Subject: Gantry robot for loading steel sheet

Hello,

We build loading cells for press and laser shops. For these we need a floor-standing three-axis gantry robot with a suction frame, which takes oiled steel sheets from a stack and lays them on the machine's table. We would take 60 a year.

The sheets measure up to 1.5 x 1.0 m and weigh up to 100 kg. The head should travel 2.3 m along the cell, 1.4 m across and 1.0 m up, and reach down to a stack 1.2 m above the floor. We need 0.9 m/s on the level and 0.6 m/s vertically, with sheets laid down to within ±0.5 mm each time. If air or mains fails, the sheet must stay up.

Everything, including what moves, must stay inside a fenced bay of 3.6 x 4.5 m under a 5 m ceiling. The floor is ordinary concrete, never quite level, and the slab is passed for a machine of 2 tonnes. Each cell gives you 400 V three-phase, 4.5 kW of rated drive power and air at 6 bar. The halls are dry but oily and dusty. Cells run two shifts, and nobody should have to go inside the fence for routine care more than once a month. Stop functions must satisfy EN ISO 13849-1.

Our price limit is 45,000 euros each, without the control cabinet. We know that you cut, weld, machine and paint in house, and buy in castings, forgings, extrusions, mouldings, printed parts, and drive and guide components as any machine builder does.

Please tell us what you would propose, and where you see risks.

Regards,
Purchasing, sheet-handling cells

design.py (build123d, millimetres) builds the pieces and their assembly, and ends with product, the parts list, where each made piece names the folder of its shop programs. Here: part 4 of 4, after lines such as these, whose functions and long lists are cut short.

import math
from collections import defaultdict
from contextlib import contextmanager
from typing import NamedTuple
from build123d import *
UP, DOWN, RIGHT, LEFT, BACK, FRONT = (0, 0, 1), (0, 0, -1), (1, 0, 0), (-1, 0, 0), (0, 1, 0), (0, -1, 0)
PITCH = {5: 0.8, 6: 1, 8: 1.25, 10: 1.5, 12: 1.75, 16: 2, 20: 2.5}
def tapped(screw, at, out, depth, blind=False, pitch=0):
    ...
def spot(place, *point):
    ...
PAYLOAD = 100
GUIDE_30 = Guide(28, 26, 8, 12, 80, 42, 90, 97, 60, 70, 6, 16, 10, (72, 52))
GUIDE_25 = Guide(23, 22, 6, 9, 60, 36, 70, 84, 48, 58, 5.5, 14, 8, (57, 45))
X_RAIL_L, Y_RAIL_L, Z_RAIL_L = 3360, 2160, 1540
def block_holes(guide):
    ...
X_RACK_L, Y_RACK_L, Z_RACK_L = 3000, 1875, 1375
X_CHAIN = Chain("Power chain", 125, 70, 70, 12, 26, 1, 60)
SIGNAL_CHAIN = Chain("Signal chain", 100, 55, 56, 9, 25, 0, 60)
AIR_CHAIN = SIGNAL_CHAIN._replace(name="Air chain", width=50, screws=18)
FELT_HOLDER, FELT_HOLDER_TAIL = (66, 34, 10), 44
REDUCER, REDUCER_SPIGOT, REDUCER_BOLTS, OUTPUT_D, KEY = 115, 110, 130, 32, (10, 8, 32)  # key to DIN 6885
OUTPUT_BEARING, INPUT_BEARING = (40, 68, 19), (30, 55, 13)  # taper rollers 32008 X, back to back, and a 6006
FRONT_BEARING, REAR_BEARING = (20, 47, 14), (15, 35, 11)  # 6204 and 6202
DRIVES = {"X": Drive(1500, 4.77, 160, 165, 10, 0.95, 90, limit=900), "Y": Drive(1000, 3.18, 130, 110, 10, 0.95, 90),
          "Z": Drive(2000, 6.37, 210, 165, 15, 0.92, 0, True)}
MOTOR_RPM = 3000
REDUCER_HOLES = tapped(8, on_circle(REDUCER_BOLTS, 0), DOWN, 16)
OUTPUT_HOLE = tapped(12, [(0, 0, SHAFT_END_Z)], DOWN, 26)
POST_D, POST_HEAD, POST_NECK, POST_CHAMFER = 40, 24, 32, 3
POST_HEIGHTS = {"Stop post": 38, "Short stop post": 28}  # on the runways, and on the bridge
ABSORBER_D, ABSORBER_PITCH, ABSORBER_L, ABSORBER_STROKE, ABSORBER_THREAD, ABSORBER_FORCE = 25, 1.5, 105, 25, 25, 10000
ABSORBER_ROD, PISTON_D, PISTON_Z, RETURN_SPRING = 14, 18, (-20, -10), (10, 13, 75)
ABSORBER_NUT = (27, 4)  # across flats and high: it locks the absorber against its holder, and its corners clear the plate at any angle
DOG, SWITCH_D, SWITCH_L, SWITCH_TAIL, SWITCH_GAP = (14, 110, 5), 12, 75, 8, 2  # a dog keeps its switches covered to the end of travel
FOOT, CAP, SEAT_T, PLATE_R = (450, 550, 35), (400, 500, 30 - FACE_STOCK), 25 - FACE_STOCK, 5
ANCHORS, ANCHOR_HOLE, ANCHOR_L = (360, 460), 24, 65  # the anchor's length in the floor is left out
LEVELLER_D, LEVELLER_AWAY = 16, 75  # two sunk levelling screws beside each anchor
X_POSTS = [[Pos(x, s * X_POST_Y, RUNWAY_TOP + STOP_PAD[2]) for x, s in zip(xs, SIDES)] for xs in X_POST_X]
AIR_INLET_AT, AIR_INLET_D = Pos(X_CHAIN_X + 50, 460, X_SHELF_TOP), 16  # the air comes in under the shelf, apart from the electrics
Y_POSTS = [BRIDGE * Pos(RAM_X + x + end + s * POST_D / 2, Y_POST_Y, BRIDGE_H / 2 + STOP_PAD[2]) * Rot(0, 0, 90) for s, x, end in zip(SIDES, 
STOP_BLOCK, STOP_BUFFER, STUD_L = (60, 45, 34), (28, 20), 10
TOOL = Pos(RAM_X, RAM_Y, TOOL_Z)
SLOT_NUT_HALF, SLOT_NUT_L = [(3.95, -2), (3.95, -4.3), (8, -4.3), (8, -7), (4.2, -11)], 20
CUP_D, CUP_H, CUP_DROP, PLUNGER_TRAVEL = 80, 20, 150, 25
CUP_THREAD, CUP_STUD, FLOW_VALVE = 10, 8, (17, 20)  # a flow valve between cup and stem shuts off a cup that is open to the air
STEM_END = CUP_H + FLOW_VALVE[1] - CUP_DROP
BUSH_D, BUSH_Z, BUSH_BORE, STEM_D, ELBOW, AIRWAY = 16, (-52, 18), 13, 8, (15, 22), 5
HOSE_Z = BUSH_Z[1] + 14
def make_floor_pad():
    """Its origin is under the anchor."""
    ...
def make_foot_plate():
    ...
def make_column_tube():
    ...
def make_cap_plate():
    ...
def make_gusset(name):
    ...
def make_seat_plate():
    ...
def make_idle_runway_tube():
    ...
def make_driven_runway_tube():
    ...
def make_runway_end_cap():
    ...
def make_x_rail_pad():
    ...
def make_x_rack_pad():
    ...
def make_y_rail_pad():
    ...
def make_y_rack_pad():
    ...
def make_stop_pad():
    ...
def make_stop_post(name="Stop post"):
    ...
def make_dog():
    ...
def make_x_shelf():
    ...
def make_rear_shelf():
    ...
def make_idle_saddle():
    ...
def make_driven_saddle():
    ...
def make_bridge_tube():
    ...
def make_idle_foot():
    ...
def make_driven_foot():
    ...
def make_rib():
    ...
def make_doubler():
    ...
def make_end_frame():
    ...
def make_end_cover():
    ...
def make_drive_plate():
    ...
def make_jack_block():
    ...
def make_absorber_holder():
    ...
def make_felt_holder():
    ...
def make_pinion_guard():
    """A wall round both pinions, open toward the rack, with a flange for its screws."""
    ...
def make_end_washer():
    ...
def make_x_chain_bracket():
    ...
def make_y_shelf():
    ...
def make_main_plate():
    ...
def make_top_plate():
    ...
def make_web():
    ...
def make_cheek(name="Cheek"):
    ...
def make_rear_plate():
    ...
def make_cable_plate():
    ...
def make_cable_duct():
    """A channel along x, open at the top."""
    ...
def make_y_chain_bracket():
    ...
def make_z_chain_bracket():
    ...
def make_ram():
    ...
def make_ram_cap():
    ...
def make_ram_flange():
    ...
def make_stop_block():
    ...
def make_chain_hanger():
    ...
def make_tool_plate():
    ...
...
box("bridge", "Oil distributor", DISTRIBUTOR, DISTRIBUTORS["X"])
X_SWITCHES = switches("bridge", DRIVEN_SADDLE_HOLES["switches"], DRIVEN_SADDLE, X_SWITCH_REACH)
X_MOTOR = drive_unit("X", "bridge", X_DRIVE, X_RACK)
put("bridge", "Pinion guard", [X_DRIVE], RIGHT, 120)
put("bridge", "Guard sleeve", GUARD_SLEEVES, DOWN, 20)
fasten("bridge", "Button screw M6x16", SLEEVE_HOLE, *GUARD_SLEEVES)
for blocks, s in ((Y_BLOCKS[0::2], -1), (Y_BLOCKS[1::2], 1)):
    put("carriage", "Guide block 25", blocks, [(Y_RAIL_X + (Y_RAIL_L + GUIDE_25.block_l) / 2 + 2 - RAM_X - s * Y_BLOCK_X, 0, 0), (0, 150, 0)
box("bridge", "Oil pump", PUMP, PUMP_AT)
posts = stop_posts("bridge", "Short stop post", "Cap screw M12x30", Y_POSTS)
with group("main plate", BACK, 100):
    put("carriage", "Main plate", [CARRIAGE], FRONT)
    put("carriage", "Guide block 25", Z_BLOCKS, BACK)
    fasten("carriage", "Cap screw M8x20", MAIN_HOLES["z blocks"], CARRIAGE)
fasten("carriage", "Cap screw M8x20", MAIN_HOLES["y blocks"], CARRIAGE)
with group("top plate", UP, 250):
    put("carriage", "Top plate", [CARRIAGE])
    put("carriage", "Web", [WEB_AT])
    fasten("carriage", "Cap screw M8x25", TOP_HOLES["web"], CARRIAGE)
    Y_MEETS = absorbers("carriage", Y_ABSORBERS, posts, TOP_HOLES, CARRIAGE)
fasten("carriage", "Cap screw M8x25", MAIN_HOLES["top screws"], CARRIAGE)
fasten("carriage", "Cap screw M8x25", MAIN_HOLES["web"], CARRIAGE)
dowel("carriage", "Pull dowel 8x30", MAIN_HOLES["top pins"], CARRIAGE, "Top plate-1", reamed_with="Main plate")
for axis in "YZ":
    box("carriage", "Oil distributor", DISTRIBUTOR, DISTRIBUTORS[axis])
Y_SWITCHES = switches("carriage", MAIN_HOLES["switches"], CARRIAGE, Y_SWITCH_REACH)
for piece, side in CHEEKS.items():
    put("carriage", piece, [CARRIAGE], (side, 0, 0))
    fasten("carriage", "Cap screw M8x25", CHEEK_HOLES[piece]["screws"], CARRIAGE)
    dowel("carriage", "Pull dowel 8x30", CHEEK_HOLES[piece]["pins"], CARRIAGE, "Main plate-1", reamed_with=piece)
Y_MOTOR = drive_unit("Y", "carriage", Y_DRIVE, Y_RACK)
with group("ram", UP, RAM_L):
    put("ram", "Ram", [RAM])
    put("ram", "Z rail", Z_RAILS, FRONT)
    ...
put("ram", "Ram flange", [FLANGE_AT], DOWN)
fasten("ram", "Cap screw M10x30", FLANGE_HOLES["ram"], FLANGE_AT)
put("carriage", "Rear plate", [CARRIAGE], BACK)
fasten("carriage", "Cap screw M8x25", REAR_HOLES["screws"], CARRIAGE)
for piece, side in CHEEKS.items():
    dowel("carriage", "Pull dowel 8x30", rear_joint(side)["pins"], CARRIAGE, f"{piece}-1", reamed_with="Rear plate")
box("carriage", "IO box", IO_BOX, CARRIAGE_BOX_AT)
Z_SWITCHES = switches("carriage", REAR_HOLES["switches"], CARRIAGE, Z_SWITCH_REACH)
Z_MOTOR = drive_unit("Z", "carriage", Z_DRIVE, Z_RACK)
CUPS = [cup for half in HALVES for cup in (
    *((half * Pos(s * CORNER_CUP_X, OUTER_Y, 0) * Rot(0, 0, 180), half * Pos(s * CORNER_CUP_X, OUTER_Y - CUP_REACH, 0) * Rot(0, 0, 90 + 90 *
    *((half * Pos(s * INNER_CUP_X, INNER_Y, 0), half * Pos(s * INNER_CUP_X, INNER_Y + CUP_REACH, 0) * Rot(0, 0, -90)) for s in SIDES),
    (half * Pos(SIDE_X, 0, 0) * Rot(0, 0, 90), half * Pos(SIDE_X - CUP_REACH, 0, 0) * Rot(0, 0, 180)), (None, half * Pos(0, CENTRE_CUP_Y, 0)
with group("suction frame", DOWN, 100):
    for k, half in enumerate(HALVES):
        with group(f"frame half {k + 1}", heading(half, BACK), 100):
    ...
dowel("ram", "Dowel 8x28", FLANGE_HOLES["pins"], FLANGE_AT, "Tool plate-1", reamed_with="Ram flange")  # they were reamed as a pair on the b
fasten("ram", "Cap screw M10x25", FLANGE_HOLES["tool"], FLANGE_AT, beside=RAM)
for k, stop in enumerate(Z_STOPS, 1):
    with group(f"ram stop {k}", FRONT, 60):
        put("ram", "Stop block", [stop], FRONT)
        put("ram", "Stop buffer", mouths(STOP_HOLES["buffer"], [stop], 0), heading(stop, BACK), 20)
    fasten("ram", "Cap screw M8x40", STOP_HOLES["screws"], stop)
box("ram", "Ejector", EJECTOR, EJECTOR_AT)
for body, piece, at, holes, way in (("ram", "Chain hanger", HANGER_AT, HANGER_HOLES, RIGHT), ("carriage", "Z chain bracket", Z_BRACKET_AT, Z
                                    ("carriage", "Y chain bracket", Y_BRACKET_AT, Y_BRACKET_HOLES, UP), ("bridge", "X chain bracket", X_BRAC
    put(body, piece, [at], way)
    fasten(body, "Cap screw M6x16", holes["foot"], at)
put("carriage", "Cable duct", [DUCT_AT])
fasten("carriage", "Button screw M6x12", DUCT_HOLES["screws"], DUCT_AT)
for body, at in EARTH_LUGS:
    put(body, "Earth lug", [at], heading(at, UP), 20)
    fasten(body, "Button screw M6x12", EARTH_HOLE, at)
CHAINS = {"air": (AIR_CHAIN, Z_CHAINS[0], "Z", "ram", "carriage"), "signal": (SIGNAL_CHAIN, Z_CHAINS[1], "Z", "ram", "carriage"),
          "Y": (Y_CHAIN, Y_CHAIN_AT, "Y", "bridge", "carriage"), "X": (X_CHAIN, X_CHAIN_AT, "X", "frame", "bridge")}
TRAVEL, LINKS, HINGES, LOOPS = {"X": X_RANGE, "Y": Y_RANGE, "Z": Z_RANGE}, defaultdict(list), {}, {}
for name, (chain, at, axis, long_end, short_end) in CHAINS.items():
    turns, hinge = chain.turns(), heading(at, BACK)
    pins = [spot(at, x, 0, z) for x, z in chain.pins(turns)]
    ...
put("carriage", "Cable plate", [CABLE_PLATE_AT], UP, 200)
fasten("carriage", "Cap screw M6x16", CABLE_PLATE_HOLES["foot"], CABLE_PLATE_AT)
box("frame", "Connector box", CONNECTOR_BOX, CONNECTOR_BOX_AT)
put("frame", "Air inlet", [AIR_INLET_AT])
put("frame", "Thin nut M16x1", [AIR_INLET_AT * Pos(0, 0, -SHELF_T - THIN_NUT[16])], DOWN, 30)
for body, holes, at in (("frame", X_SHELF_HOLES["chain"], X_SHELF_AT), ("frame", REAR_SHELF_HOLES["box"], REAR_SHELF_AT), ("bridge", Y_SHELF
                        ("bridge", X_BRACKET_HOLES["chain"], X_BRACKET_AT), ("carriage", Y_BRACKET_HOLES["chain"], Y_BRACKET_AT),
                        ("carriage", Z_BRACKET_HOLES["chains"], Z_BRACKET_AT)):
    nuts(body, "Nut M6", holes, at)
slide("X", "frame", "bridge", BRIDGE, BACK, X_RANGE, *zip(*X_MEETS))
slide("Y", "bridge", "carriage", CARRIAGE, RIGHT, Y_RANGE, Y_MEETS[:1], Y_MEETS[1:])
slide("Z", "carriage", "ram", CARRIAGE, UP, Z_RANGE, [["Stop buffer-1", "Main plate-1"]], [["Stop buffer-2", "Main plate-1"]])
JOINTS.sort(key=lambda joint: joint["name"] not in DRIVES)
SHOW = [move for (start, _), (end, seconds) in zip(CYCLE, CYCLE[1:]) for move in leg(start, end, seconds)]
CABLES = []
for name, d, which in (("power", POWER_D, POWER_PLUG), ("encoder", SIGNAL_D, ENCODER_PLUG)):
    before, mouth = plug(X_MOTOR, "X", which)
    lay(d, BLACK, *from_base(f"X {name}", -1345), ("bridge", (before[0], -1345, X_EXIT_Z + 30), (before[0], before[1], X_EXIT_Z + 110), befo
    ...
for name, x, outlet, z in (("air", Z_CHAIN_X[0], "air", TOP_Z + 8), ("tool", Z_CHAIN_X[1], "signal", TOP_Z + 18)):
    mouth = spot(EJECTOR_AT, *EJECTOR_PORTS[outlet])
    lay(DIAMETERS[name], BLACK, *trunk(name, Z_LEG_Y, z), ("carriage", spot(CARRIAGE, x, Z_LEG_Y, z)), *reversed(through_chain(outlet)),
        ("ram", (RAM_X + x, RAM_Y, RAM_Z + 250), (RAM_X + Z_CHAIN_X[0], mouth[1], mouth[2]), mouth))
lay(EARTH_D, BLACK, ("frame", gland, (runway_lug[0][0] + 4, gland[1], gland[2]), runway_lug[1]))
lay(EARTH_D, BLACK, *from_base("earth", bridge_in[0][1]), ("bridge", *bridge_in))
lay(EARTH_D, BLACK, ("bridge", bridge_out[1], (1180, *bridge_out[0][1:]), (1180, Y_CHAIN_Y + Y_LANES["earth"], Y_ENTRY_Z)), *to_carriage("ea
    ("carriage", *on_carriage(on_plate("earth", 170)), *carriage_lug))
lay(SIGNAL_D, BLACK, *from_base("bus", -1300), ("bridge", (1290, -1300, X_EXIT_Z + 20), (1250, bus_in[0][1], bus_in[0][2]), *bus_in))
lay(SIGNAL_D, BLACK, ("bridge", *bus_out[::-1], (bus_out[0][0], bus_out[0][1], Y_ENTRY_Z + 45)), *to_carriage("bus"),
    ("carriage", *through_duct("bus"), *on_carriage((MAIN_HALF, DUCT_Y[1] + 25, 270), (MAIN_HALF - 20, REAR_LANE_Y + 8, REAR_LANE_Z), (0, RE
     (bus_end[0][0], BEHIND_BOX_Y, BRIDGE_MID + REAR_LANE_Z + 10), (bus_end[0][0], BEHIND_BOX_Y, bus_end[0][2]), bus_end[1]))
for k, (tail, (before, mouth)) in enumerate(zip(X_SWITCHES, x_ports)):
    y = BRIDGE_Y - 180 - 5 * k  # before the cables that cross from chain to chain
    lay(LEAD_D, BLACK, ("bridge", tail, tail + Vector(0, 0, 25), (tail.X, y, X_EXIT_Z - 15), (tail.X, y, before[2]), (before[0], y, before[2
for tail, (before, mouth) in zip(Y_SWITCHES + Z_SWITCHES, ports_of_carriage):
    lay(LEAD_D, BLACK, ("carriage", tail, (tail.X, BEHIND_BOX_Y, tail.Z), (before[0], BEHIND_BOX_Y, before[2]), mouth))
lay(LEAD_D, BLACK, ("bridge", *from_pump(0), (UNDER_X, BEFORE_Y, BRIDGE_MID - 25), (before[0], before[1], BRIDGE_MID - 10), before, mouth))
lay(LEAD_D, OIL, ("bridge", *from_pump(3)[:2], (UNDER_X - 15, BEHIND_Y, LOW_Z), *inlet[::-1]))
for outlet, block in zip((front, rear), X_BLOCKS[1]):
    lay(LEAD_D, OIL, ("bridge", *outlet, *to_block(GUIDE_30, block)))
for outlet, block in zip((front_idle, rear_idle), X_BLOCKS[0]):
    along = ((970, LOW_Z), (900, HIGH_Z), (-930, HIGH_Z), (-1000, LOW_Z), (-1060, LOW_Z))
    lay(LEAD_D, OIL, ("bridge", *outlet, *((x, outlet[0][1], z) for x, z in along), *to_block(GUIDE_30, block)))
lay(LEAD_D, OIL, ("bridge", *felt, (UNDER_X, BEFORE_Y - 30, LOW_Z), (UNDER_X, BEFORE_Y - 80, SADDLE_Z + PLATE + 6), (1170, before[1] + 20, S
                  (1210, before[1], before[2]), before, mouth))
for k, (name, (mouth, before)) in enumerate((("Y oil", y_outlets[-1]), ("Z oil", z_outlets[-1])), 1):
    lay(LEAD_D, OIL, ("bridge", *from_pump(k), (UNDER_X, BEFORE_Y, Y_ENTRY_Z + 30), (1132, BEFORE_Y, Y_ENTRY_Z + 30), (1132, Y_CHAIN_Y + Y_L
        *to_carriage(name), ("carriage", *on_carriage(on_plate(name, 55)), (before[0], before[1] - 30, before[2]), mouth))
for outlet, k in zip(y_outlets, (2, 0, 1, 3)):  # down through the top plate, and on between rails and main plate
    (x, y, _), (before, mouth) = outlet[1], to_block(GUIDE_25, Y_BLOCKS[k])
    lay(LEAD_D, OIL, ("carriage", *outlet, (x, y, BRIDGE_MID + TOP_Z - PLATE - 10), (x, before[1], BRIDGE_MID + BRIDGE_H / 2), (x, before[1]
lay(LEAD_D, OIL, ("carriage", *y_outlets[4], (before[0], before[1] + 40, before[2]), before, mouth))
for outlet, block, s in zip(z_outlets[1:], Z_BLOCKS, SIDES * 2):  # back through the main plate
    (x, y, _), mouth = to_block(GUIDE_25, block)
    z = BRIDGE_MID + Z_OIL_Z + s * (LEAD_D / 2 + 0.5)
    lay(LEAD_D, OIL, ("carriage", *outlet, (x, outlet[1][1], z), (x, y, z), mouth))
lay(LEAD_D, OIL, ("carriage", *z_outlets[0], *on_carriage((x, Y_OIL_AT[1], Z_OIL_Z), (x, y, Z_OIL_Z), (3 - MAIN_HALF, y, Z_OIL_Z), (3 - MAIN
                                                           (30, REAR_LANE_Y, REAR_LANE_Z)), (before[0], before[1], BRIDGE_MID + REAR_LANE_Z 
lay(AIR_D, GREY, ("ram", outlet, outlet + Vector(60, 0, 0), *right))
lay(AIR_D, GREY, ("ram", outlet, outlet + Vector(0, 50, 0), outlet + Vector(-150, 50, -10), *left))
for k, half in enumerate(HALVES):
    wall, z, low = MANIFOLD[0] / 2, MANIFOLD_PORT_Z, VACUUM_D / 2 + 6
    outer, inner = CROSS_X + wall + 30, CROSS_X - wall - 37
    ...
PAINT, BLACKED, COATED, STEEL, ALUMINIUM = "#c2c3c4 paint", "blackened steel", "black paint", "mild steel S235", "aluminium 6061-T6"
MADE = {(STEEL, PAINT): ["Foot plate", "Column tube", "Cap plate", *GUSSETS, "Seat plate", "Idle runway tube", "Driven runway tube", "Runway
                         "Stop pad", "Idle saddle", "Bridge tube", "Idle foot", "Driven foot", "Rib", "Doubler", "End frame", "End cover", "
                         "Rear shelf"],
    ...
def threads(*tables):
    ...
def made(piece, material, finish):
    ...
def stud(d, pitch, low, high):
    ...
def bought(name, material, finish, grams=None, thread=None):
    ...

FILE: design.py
def drive_pieces(axis):
    drive, dark = DRIVES[axis], "#222425 paint"
    motor = f"AC servo motor {drive.watts} W {drive.torque} N m {MOTOR_RPM} rpm, 100 flange, 23-bit absolute safety encoder" + ", 24 V spring brake 12 N m" * drive.lifts
    reducer = "right-angle " * drive.lifts + f"planetary reducer {REDUCER}, {drive.ratio}:1, 5 arcmin, taper roller output bearings, for {drive.watts} W"
    steel = lambda name, grams=None, thread=None: bought(name, "steel", "steel", grams, thread)
    return {f"{axis} {piece}": entry for piece, entry in {
        "motor housing": bought(motor, "aluminium", dark), "stator": bought(motor, "steel", "copper"), "rotor": steel(motor), "front bearing": steel(motor, 106),
        "rear bearing": steel(motor, 45), "encoder": bought(motor, "FR4", "green plastic", 60), **({"brake": steel(motor, 900)} if drive.lifts else {}),
        "reducer housing": bought(reducer, "aluminium", dark, thread=threads(REDUCER_HOLES, adapter_holes(drive))), "ring gear": steel(reducer),
        "carrier": steel(reducer, thread=threads(OUTPUT_HOLE)), "planet": steel(reducer), "sun": steel(reducer), **({"bevel pinion": steel(reducer)} if drive.lifts else {}),
        "output bearing": steel(reducer, 270), "input bearing": steel(reducer, 116), "output seal": bought(reducer, "rubber NBR", "black rubber", 10)}.items()}


FELT_SET, PLUNGER = "felt lubrication pinion m2 z18 on its axle", "spring plunger M16x1, 25 stroke, with push-in elbow"
ABSORBER = f"hydraulic shock absorber M{ABSORBER_D}x{ABSORBER_PITCH}, {ABSORBER_STROKE} stroke, 210 J, self-compensating"
BOUGHT = {
    "Anchor": {"bought": f"ROD M20x{ANCHOR_L}"},
    "Levelling screw": {"bought": f"ISO4026 M{LEVELLER_D}x{FOOT[2]}", "finish": "zinc steel"},
    "Pull dowel 8x30": bought("dowel pin ISO 8735 8 m6 x 30, hardened, with M5 pulling thread", "steel", "steel"),
    **{piece: bought(f"linear ball guide rail HGR{size} x {length}", "steel", "steel") for piece, size, length in (("X rail", 30, X_RAIL_L), ("Y rail", 25, Y_RAIL_L), ("Z rail", 25, Z_RAIL_L))},
    "Guide block 30": bought("linear ball guide block HGW30CC with oil fitting", "steel", "steel", 1090, threads(block_holes(GUIDE_30))),
    "Guide block 25": bought("linear ball guide block HGW25CC with oil fitting", "steel", "steel", 590, threads(block_holes(GUIDE_25))),
    **{f"{axis} rack": bought(f"helical rack m2 24x24 x {length}, hardened and ground", "steel", "steel") for axis, length in zip("XYZ", (X_RACK_L, Y_RACK_L, Z_RACK_L))},
    "Pinion": bought("helical pinion m2 z30 bore 32, case-hardened and ground", "steel", "steel"),
    "Key": bought("parallel key DIN 6885 A 10x8x32", "steel", "steel"),
    "Felt pinion": bought(FELT_SET, "felt", "#d9d2bd felt"), "Felt axle": bought(FELT_SET, "steel", "steel", thread=stud(10, PITCH[10], 0, FELT_HOLDER[2])),
    **{piece: entry for axis in DRIVES for piece, entry in drive_pieces(axis).items()},
    "Absorber body": bought(ABSORBER, "steel", BLACKED, thread=stud(ABSORBER_D, ABSORBER_PITCH, -ABSORBER_L, 0)),
    "Absorber rod": bought(ABSORBER, "steel", "steel"), "Absorber spring": bought(ABSORBER, "spring steel", "steel", 8),
    "Absorber nut": bought(f"thin lock nut M{ABSORBER_D}x{ABSORBER_PITCH}, {ABSORBER_NUT[0]} across flats", "steel", "zinc steel",
                           thread=threads(tapped(ABSORBER_D, [(0, 0, 0)], DOWN, ABSORBER_NUT[1], pitch=ABSORBER_PITCH))),
    "Stop buffer": bought("polyurethane buffer 28x20, 90 Shore A, with stud M8", "TPU", "black rubber", 25, stud(8, PITCH[8], -STUD_L, 0)),
    **{f"{chain.name} {side} {part}": bought(f"energy chain {chain.width}x{chain.height}, pitch {chain.pitch}, with end brackets and strain-relief combs", "PA6-GF30", "#151515 plastic")
       for chain, *_ in CHAINS.values() for side in ("inner", "outer") for part in ("link", "end")},
    "Proximity switch": bought("inductive proximity switch M12x1, 24 V PNP, 4 mm", "brass", "steel", 35, stud(SWITCH_D, 1, 0, SWITCH_L)),
    "IO box": bought("fieldbus box, 8 M12 ports, 24 V 4 A, IP67", "PBT-GF30", "black plastic", 190),
    "Oil pump": bought("lubrication pump 24 V 6 W, 3 outlets, 0.15 l", "PA6", "grey plastic", 600),
    "Oil distributor": bought("piston distributor for oil, 1 inlet and 5 metered outlets", "aluminium", "aluminium", 150),
    "Guard sleeve": bought("flanged spacer sleeve for M6, 9 x 6", "steel", "zinc steel"),
    "Earth lug": bought("ring terminal M6 for 6 mm2, with captive toothed washer", "copper", "steel"),
    "Connector box": bought("connector box 400 V, with glands and keyed sockets: 3 M23 power 28 A, 3 M23 encoder, 2 M12", "aluminium", PAINT, 2100),
    "Air inlet": bought("push-in bulkhead elbow for 10 mm hose, M16x1", "brass", "steel", thread=stud(AIR_INLET_D, 1, -18, 0)),
    "Ejector": bought("vacuum ejector 24 V 3 W, -85 kPa, 100 l/min, with valves, check valve, filter and vacuum switch", "aluminium", "aluminium", 520),
    "Manifold": bought("vacuum distributor, 1 inlet and 6 push-in outlets", "aluminium", "#2a2a2a paint"),
    "Plunger bush": bought(PLUNGER, "steel", "steel", thread=stud(BUSH_D, 1, *BUSH_Z)),
    "Plunger stem": bought(PLUNGER, "steel", "steel", thread=threads(tapped(CUP_THREAD, [(0, 0, STEM_END)], DOWN, CUP_STUD + 2))),
    "Plunger spring": bought(PLUNGER, "spring steel", "steel", 3),
    "Flow valve": bought("vacuum flow valve M10, shuts at 10 l/min and then leaks 2 l/min", "aluminium", "aluminium",
                         thread=stud(CUP_THREAD, PITCH[CUP_THREAD], FLOW_VALVE[1], FLOW_VALVE[1] + CUP_STUD) + threads(tapped(CUP_THREAD, [(0, 0, 0)], DOWN, CUP_STUD + 2))),
    "Suction cup": bought(f"flat suction cup {CUP_D} NBR, treaded for oiled sheet, with M10 nipple", "rubber NBR", "black rubber", 45,
                          stud(CUP_THREAD, PITCH[CUP_THREAD], CUP_H, CUP_H + CUP_STUD)),
    "Slot nut": bought("slot nut M8 for slot 8", "steel", "zinc steel", thread=threads(tapped(8, [(0, 0, SLOT_NUT_HALF[1][1])], UP, SLOT_NUT_HALF[1][1] - SLOT_NUT_HALF[-1][1]))),
    "Bar cap": bought("soft end cap with barbed pin for profile 40x40", "TPE", "black plastic")}
STANDARD = {piece: {"bought": f"{STANDARDS[parsed(piece)[0]]} {piece.split()[-1]}", "finish": BLACKED if "M16x80" in piece or "M20" in piece or "screw" in piece else "zinc steel"}
            for piece in AT if piece.rpartition(" ")[0] in STANDARDS}


def copies(piece, shape=None):
    shape = shape or make_standard(piece)
    return [at * shape for at in AT[piece]]


if __name__ == "__main__":
    assembly = Compound(children=[
        *copies("Floor pad", make_floor_pad()),  # Floor pad
        *copies("Foot plate", make_foot_plate()),  # Foot plate
        *copies("Column tube", make_column_tube()),  # Column tube
        *copies("Cap plate", make_cap_plate()),  # Cap plate
        *copies("Short foot gusset", make_gusset("Short foot gusset")),  # Short foot gusset
        *copies("Short cap gusset", make_gusset("Short cap gusset")),  # Short cap gusset
        *copies("Long foot gusset", make_gusset("Long foot gusset")),  # Long foot gusset
        *copies("Long cap gusset", make_gusset("Long cap gusset")),  # Long cap gusset
        *copies("Levelling screw", make_leveller()),  # Levelling screw
        *copies("Anchor", make_anchor()),  # Anchor
        *copies("Idle runway tube", make_idle_runway_tube()),  # Idle runway tube
        *copies("Runway end cap", make_runway_end_cap()),  # Runway end cap
        *copies("Seat plate", make_seat_plate()),  # Seat plate
        *copies("X rail pad", make_x_rail_pad()),  # X rail pad
        *copies("Stop pad", make_stop_pad()),  # Stop pad
        *copies("Driven runway tube", make_driven_runway_tube()),  # Driven runway tube
        *copies("X rack pad", make_x_rack_pad()),  # X rack pad
        *copies("X rail", make_rail(GUIDE_30, X_RAIL_L)),  # X rail
        *copies("X rack", make_rack(X_RACK_L)),  # X rack
        *copies("Dog", make_dog()),  # Dog
        *copies("X shelf", make_x_shelf()),  # X shelf
        *copies("Rear shelf", make_rear_shelf()),  # Rear shelf
        *copies("Guide block 30", make_guide_block(GUIDE_30)),  # Guide block 30
        *copies("Stop post", make_stop_post()),  # Stop post
        *copies("Short stop post", make_stop_post("Short stop post")),  # Short stop post
        *copies("Absorber holder", make_absorber_holder()),  # Absorber holder
        *copies("Absorber body", make_absorber_body()),  # Absorber body
        *copies("Absorber rod", make_absorber_rod()),  # Absorber rod
        *copies("Absorber spring", make_ring(*RETURN_SPRING)),  # Absorber spring
        *copies("Absorber nut", make_absorber_nut()),  # Absorber nut
        *copies("Idle saddle", make_idle_saddle()),  # Idle saddle
        *copies("Driven saddle", make_driven_saddle()),  # Driven saddle
        *copies("Felt holder", make_felt_holder()),  # Felt holder
        *copies("Pinion guard", make_pinion_guard()),  # Pinion guard
        *copies("Guard sleeve", make_guard_sleeve()),  # Guard sleeve
        *copies("Felt pinion", make_felt_pinion()),  # Felt pinion
        *copies("Felt axle", make_felt_axle()),  # Felt axle
        *copies("Bridge tube", make_bridge_tube()),  # Bridge tube
        *copies("End frame", make_end_frame()),  # End frame
        *copies("Idle foot", make_idle_foot()),  # Idle foot
        *copies("Driven foot", make_driven_foot()),  # Driven foot
        *copies("Doubler", make_doubler()),  # Doubler
        *copies("Rib", make_rib()),  # Rib
        *copies("Y rail pad", make_y_rail_pad()),  # Y rail pad

        *copies("Y rack pad", make_y_rack_pad()),  # Y rack pad
        *copies("End cover", make_end_cover()),  # End cover
        *copies("Y rail", make_rail(GUIDE_25, Y_RAIL_L)),  # Y rail
        *copies("Y rack", make_rack(Y_RACK_L)),  # Y rack
        *copies("Y shelf", make_y_shelf()),  # Y shelf
        *copies("IO box", make_io_box()),  # IO box
        *copies("Proximity switch", make_switch()),  # Proximity switch
        *copies("X planet", make_planet()),  # X planet
        *copies("X sun", make_sun(DRIVES["X"])),  # X sun
        *copies("X reducer housing", make_reducer_housing(DRIVES["X"])),  # X reducer housing
        *copies("X ring gear", make_ring_gear()),  # X ring gear
        *copies("X output bearing", make_bearing(OUTPUT_BEARING)),  # X output bearing
        *copies("X output seal", make_seal()),  # X output seal
        *copies("X input bearing", make_bearing(INPUT_BEARING)),  # X input bearing
        *copies("X carrier", make_carrier()),  # X carrier
        *copies("Drive plate", make_drive_plate()),  # Drive plate
        *copies("Key", make_key()),  # Key
        *copies("Pinion", make_pinion()),  # Pinion
        *copies("End washer", make_end_washer()),  # End washer
        *copies("Jack block", make_jack_block()),  # Jack block
        *copies("X stator", make_stator(DRIVES["X"])),  # X stator
        *copies("X rotor", make_rotor(DRIVES["X"])),  # X rotor
        *copies("X motor housing", make_motor_housing(DRIVES["X"])),  # X motor housing
        *copies("X front bearing", make_bearing(FRONT_BEARING)),  # X front bearing
        *copies("X rear bearing", make_bearing(REAR_BEARING)),  # X rear bearing
        *copies("X encoder", make_encoder()),  # X encoder
        *copies("Guide block 25", make_guide_block(GUIDE_25)),  # Guide block 25
        *copies("Oil pump", make_pump()),  # Oil pump
        *copies("Oil distributor", make_distributor()),  # Oil distributor
        *copies("Main plate", make_main_plate()),  # Main plate
        *copies("Top plate", make_top_plate()),  # Top plate
        *copies("Web", make_web()),  # Web
        *copies("Cheek", make_cheek()),  # Cheek
        *copies("Left cheek", make_cheek("Left cheek")),  # Left cheek
        *copies("Y planet", make_planet()),  # Y planet
        *copies("Y sun", make_sun(DRIVES["Y"])),  # Y sun
        *copies("Y reducer housing", make_reducer_housing(DRIVES["Y"])),  # Y reducer housing
        *copies("Y ring gear", make_ring_gear()),  # Y ring gear
        *copies("Y output bearing", make_bearing(OUTPUT_BEARING)),  # Y output bearing
        *copies("Y output seal", make_seal()),  # Y output seal
        *copies("Y input bearing", make_bearing(INPUT_BEARING)),  # Y input bearing
        *copies("Y carrier", make_carrier()),  # Y carrier
        *copies("Y stator", make_stator(DRIVES["Y"])),  # Y stator
        *copies("Y rotor", make_rotor(DRIVES["Y"])),  # Y rotor
        *copies("Y motor housing", make_motor_housing(DRIVES["Y"])),  # Y motor housing
        *copies("Y front bearing", make_bearing(FRONT_BEARING)),  # Y front bearing
        *copies("Y rear bearing", make_bearing(REAR_BEARING)),  # Y rear bearing
        *copies("Y encoder", make_encoder()),  # Y encoder
        *copies("Ram", make_ram()),  # Ram
        *copies("Z rail", make_rail(GUIDE_25, Z_RAIL_L)),  # Z rail
        *copies("Z rack", make_rack(Z_RACK_L)),  # Z rack
        *copies("Ram cap", make_ram_cap()),  # Ram cap
        *copies("Ram flange", make_ram_flange()),  # Ram flange
        *copies("Rear plate", make_rear_plate()),  # Rear plate
        *copies("Z planet", make_planet()),  # Z planet
        *copies("Z sun", make_sun(DRIVES["Z"])),  # Z sun
        *copies("Z bevel pinion", make_bevel_pinion()),  # Z bevel pinion
        *copies("Z reducer housing", make_reducer_housing(DRIVES["Z"])),  # Z reducer housing
        *copies("Z ring gear", make_ring_gear()),  # Z ring gear
        *copies("Z output bearing", make_bearing(OUTPUT_BEARING)),  # Z output bearing
        *copies("Z output seal", make_seal()),  # Z output seal
        *copies("Z input bearing", make_bearing(INPUT_BEARING)),  # Z input bearing
        *copies("Z carrier", make_carrier()),  # Z carrier
        *copies("Z stator", make_stator(DRIVES["Z"])),  # Z stator
        *copies("Z rotor", make_rotor(DRIVES["Z"])),  # Z rotor
        *copies("Z motor housing", make_motor_housing(DRIVES["Z"])),  # Z motor housing
        *copies("Z front bearing", make_bearing(FRONT_BEARING)),  # Z front bearing
        *copies("Z rear bearing", make_bearing(REAR_BEARING)),  # Z rear bearing
        *copies("Z encoder", make_encoder()),  # Z encoder
        *copies("Z brake", make_brake()),  # Z brake
        *copies("Cross bar", make_bar("Cross bar")),  # Cross bar
        *copies("Slot nut", make_slot_nut()),  # Slot nut
        *copies("Centre bar", make_bar("Centre bar")),  # Centre bar
        *copies("Long bar", make_bar("Long bar")),  # Long bar
        *copies("Middle bar", make_bar("Middle bar")),  # Middle bar
        *copies("Side bar", make_bar("Side bar")),  # Side bar
        *copies("Bar cap", make_bar_cap()),  # Bar cap
        *copies("Strap", make_strap()),  # Strap
        *copies("Manifold", make_manifold()),  # Manifold
        *copies("Cup bracket", make_cup_bracket()),  # Cup bracket
        *copies("Tool plate", make_tool_plate()),  # Tool plate
        *copies("Plunger bush", make_plunger_bush()),  # Plunger bush
        *copies("Plunger stem", make_plunger_stem()),  # Plunger stem
        *copies("Plunger spring", make_plunger_spring()),  # Plunger spring
        *copies("Flow valve", make_flow_valve()),  # Flow valve
        *copies("Suction cup", make_cup()),  # Suction cup
        *copies("Stop block", make_stop_block()),  # Stop block
        *copies("Stop buffer", make_stop_buffer()),  # Stop buffer
        *copies("Ejector", make_ejector()),  # Ejector
        *copies("Chain hanger", make_chain_hanger()),  # Chain hanger
        *copies("Z chain bracket", make_z_chain_bracket()),  # Z chain bracket
        *copies("Y chain bracket", make_y_chain_bracket()),  # Y chain bracket
        *copies("X chain bracket", make_x_chain_bracket()),  # X chain bracket
        *copies("Cable plate", make_cable_plate()),  # Cable plate
        *copies("Cable duct", make_cable_duct()),  # Cable duct
        *copies("Air chain inner end", make_chain_end(AIR_CHAIN, outer=False)),  # Air chain inner end
        *copies("Air chain outer end", make_chain_end(AIR_CHAIN, outer=True)),  # Air chain outer end
        *copies("Air chain outer link", make_chain_link(AIR_CHAIN, outer=True)),  # Air chain outer link
        *copies("Air chain inner link", make_chain_link(AIR_CHAIN, outer=False)),  # Air chain inner link
        *copies("Signal chain inner end", make_chain_end(SIGNAL_CHAIN, outer=False)),  # Signal chain inner end
        *copies("Signal chain outer end", make_chain_end(SIGNAL_CHAIN, outer=True)),  # Signal chain outer end
        *copies("Signal chain outer link", make_chain_link(SIGNAL_CHAIN, outer=True)),  # Signal chain outer link
        *copies("Signal chain inner link", make_chain_link(SIGNAL_CHAIN, outer=False)),  # Signal chain inner link
        *copies("Power chain inner end", make_chain_end(X_CHAIN, outer=False)),  # Power chain inner end
        *copies("Power chain outer end", make_chain_end(X_CHAIN, outer=True)),  # Power chain outer end
        *copies("Power chain outer link", make_chain_link(X_CHAIN, outer=True)),  # Power chain outer link
        *copies("Power chain inner link", make_chain_link(X_CHAIN, outer=False)),  # Power chain inner link
        *copies("Earth lug", make_earth_lug()),  # Earth lug
        *copies("Connector box", make_connector_box()),  # Connector box
        *copies("Air inlet", make_air_inlet()),  # Air inlet
        *copies("Pull dowel 8x30", make_pull_dowel()),  # Pull dowel 8x30
        *copies("Bolt M6x35"),  # Bolt M6x35
        *copies("Bolt M16x80"),  # Bolt M16x80
        *copies("Button screw M6x12"),  # Button screw M6x12
        *copies("Button screw M6x16"),  # Button screw M6x16
        *copies("Button screw M8x16"),  # Button screw M8x16
        *copies("Cap screw M6x16"),  # Cap screw M6x16
        *copies("Cap screw M6x20"),  # Cap screw M6x20
        *copies("Cap screw M6x25"),  # Cap screw M6x25
        *copies("Cap screw M6x30"),  # Cap screw M6x30
        *copies("Cap screw M8x16"),  # Cap screw M8x16
        *copies("Cap screw M8x20"),  # Cap screw M8x20
        *copies("Cap screw M8x25"),  # Cap screw M8x25
        *copies("Cap screw M8x30"),  # Cap screw M8x30
        *copies("Cap screw M8x40"),  # Cap screw M8x40
        *copies("Cap screw M10x25"),  # Cap screw M10x25
        *copies("Cap screw M10x30"),  # Cap screw M10x30
        *copies("Cap screw M10x35"),  # Cap screw M10x35
        *copies("Cap screw M12x30"),  # Cap screw M12x30
        *copies("Cap screw M12x40"),  # Cap screw M12x40
        *copies("Dowel 6x32"),  # Dowel 6x32
        *copies("Dowel 6x36"),  # Dowel 6x36
        *copies("Dowel 8x28"),  # Dowel 8x28
        *copies("Dowel 8x32"),  # Dowel 8x32
        *copies("Dowel 12x36"),  # Dowel 12x36
        *copies("Nut M6"),  # Nut M6
        *copies("Nut M16"),  # Nut M16
        *copies("Nut M20"),  # Nut M20
        *copies("Sunk screw M5x12"),  # Sunk screw M5x12
        *copies("Sunk screw M10x30"),  # Sunk screw M10x30
        *copies("Sunk screw M12x30"),  # Sunk screw M12x30
        *copies("Thin nut M12x1"),  # Thin nut M12x1
        *copies("Thin nut M16x1"),  # Thin nut M16x1
        *copies("Washer M8"),  # Washer M8
        *copies("Washer M16"),  # Washer M16
        *copies("Washer M20"),  # Washer M20
    ])

    # Supply, from the cabinet (left out), through the connector box on the right runway:
    #   400 V three-phase, 6 kVA, feeds three drives with braking resistors, through an isolator and a 16 A breaker. Each drive guards its motor against
    #     overload and short circuit, and feeds it by a shielded 4 x 2.5 mm2 cable (25 A) with an earth core, "X power", "Y power", "Z power":
    #     X 1.5 kW, 4.7 A rated and 14 A peak; Y 1 kW, 3.4 and 10 A; Z 2 kW, 6.5 and 20 A.
    #   5 V 0.2 A from each drive feeds its motor's encoder, by "X encoder", "Y encoder", "Z encoder".
    #   24 V 1 A from the Z drive's brake output lifts the brake, by a shielded pair in "Z power".
    #   A 6 mm2 lead, "earth", bonds the right runway, the bridge and the carriage, each on a screw of its own on bare metal.
    #   24 V from the cabinet's supply, fused at 4 A, goes with the fieldbus, by "bus", to the bridge's box (three X switches, oil pump) and on to the
    #     carriage's box (three Y and three Z switches); and by "tool" to the ejector (two valves, vacuum switch).
    #   Air at 6 bar comes in at its own inlet and reaches the ejector by "air"; its check valve keeps the vacuum if air or power fails.
    #     The vacuum switch frees the axes at -65 kPa, where the ejector still draws 23 l/min and the twelve cups hold 3.5 kN. A cup that lifts, or lies
    #     over a hole, is shut off by its flow valve, and the others keep 3.2 kN.
    #   Every stop is a ramp: 2 m/s2 on X and Y, and 1.5 m/s2 on Z. All three at once ask 1.7 kN of the cups, with the payload and a friction of 0.5.
    #     If the mains fail, the drives ramp down on the energy that the axes feed back. The drives' peak torque is not used to stop.
    #   A safety controller reads the absolute encoders, which keep their place without power. It watches the zones round columns and runways, and the
    #     ramps toward the ends of travel: no axis reaches a limit switch faster than 0.2 m/s, and from there it stops within 16 mm.
    #     A limit switch bars the way outward, and stays covered to the end of travel. The shock absorbers catch an axis that has lost its drive.
    #     The controller holds X to 0.9 m/s, for the absorbers' sake. It keeps the fence's gate locked until the ram, let past its lower limit switch
    #     at a creep, rests on its stop without a sheet and the drives are off.
    #   The stop button is on the cabinet: two channels ramp the drives down, drop the brake and then cut the torque.
    product = {
        "name": "Three-axis gantry robot with suction frame", "yearly": 60,
        "pieces": {**{piece: made(piece, *look) for look, names in MADE.items() for piece in names}, **BOUGHT, **STANDARD},
        "bodies": dict(BODIES), "joins": JOINS, "joints": JOINTS, "stops": STOPS, "couples": COUPLES, "springs": SPRINGS, "drives": AXES, "cables": CABLES, "order": STEPS[0],
        "followers": FOLLOWERS, "loops": list(LOOPS.values()), "show": SHOW,
        "tools": [{"on": "Tool plate-1", "at": spot(TOOL, 0, 0, -CUP_DROP), "payload_kg": PAYLOAD}],
        "carries": [{"on": ["Tool plate-1"], "newtons": round(PAYLOAD * 9.81)}],
        "stands": False, "mounted": ON_FLOOR, "tolerances": {"together": REAMED_TOGETHER},
        "spec": {"grams": 1770000, "volts": 400, "watts": 4500,
                 "loads": [{"on": post, "newtons": ABSORBER_FORCE, "way": way, "at": spot(at, 0, 0, POST_HEIGHTS[post[:-2]] - POST_HEAD / 2)}  # an axis runs into its stop
                           for post, way, at in (("Stop post-3", FRONT, X_POSTS[1][0]), ("Short stop post-2", RIGHT, Y_POSTS[1]))],
                 "flows": [{"of": "air", "bar": 0.8, "in": spot(CUPS[0][1], 0, 0, CUP_H - CUP_DROP - 10), "out": spot(CUPS[0][1], ELBOW[1] - 2, 0, HOSE_Z), "bore": 4}]},
    }
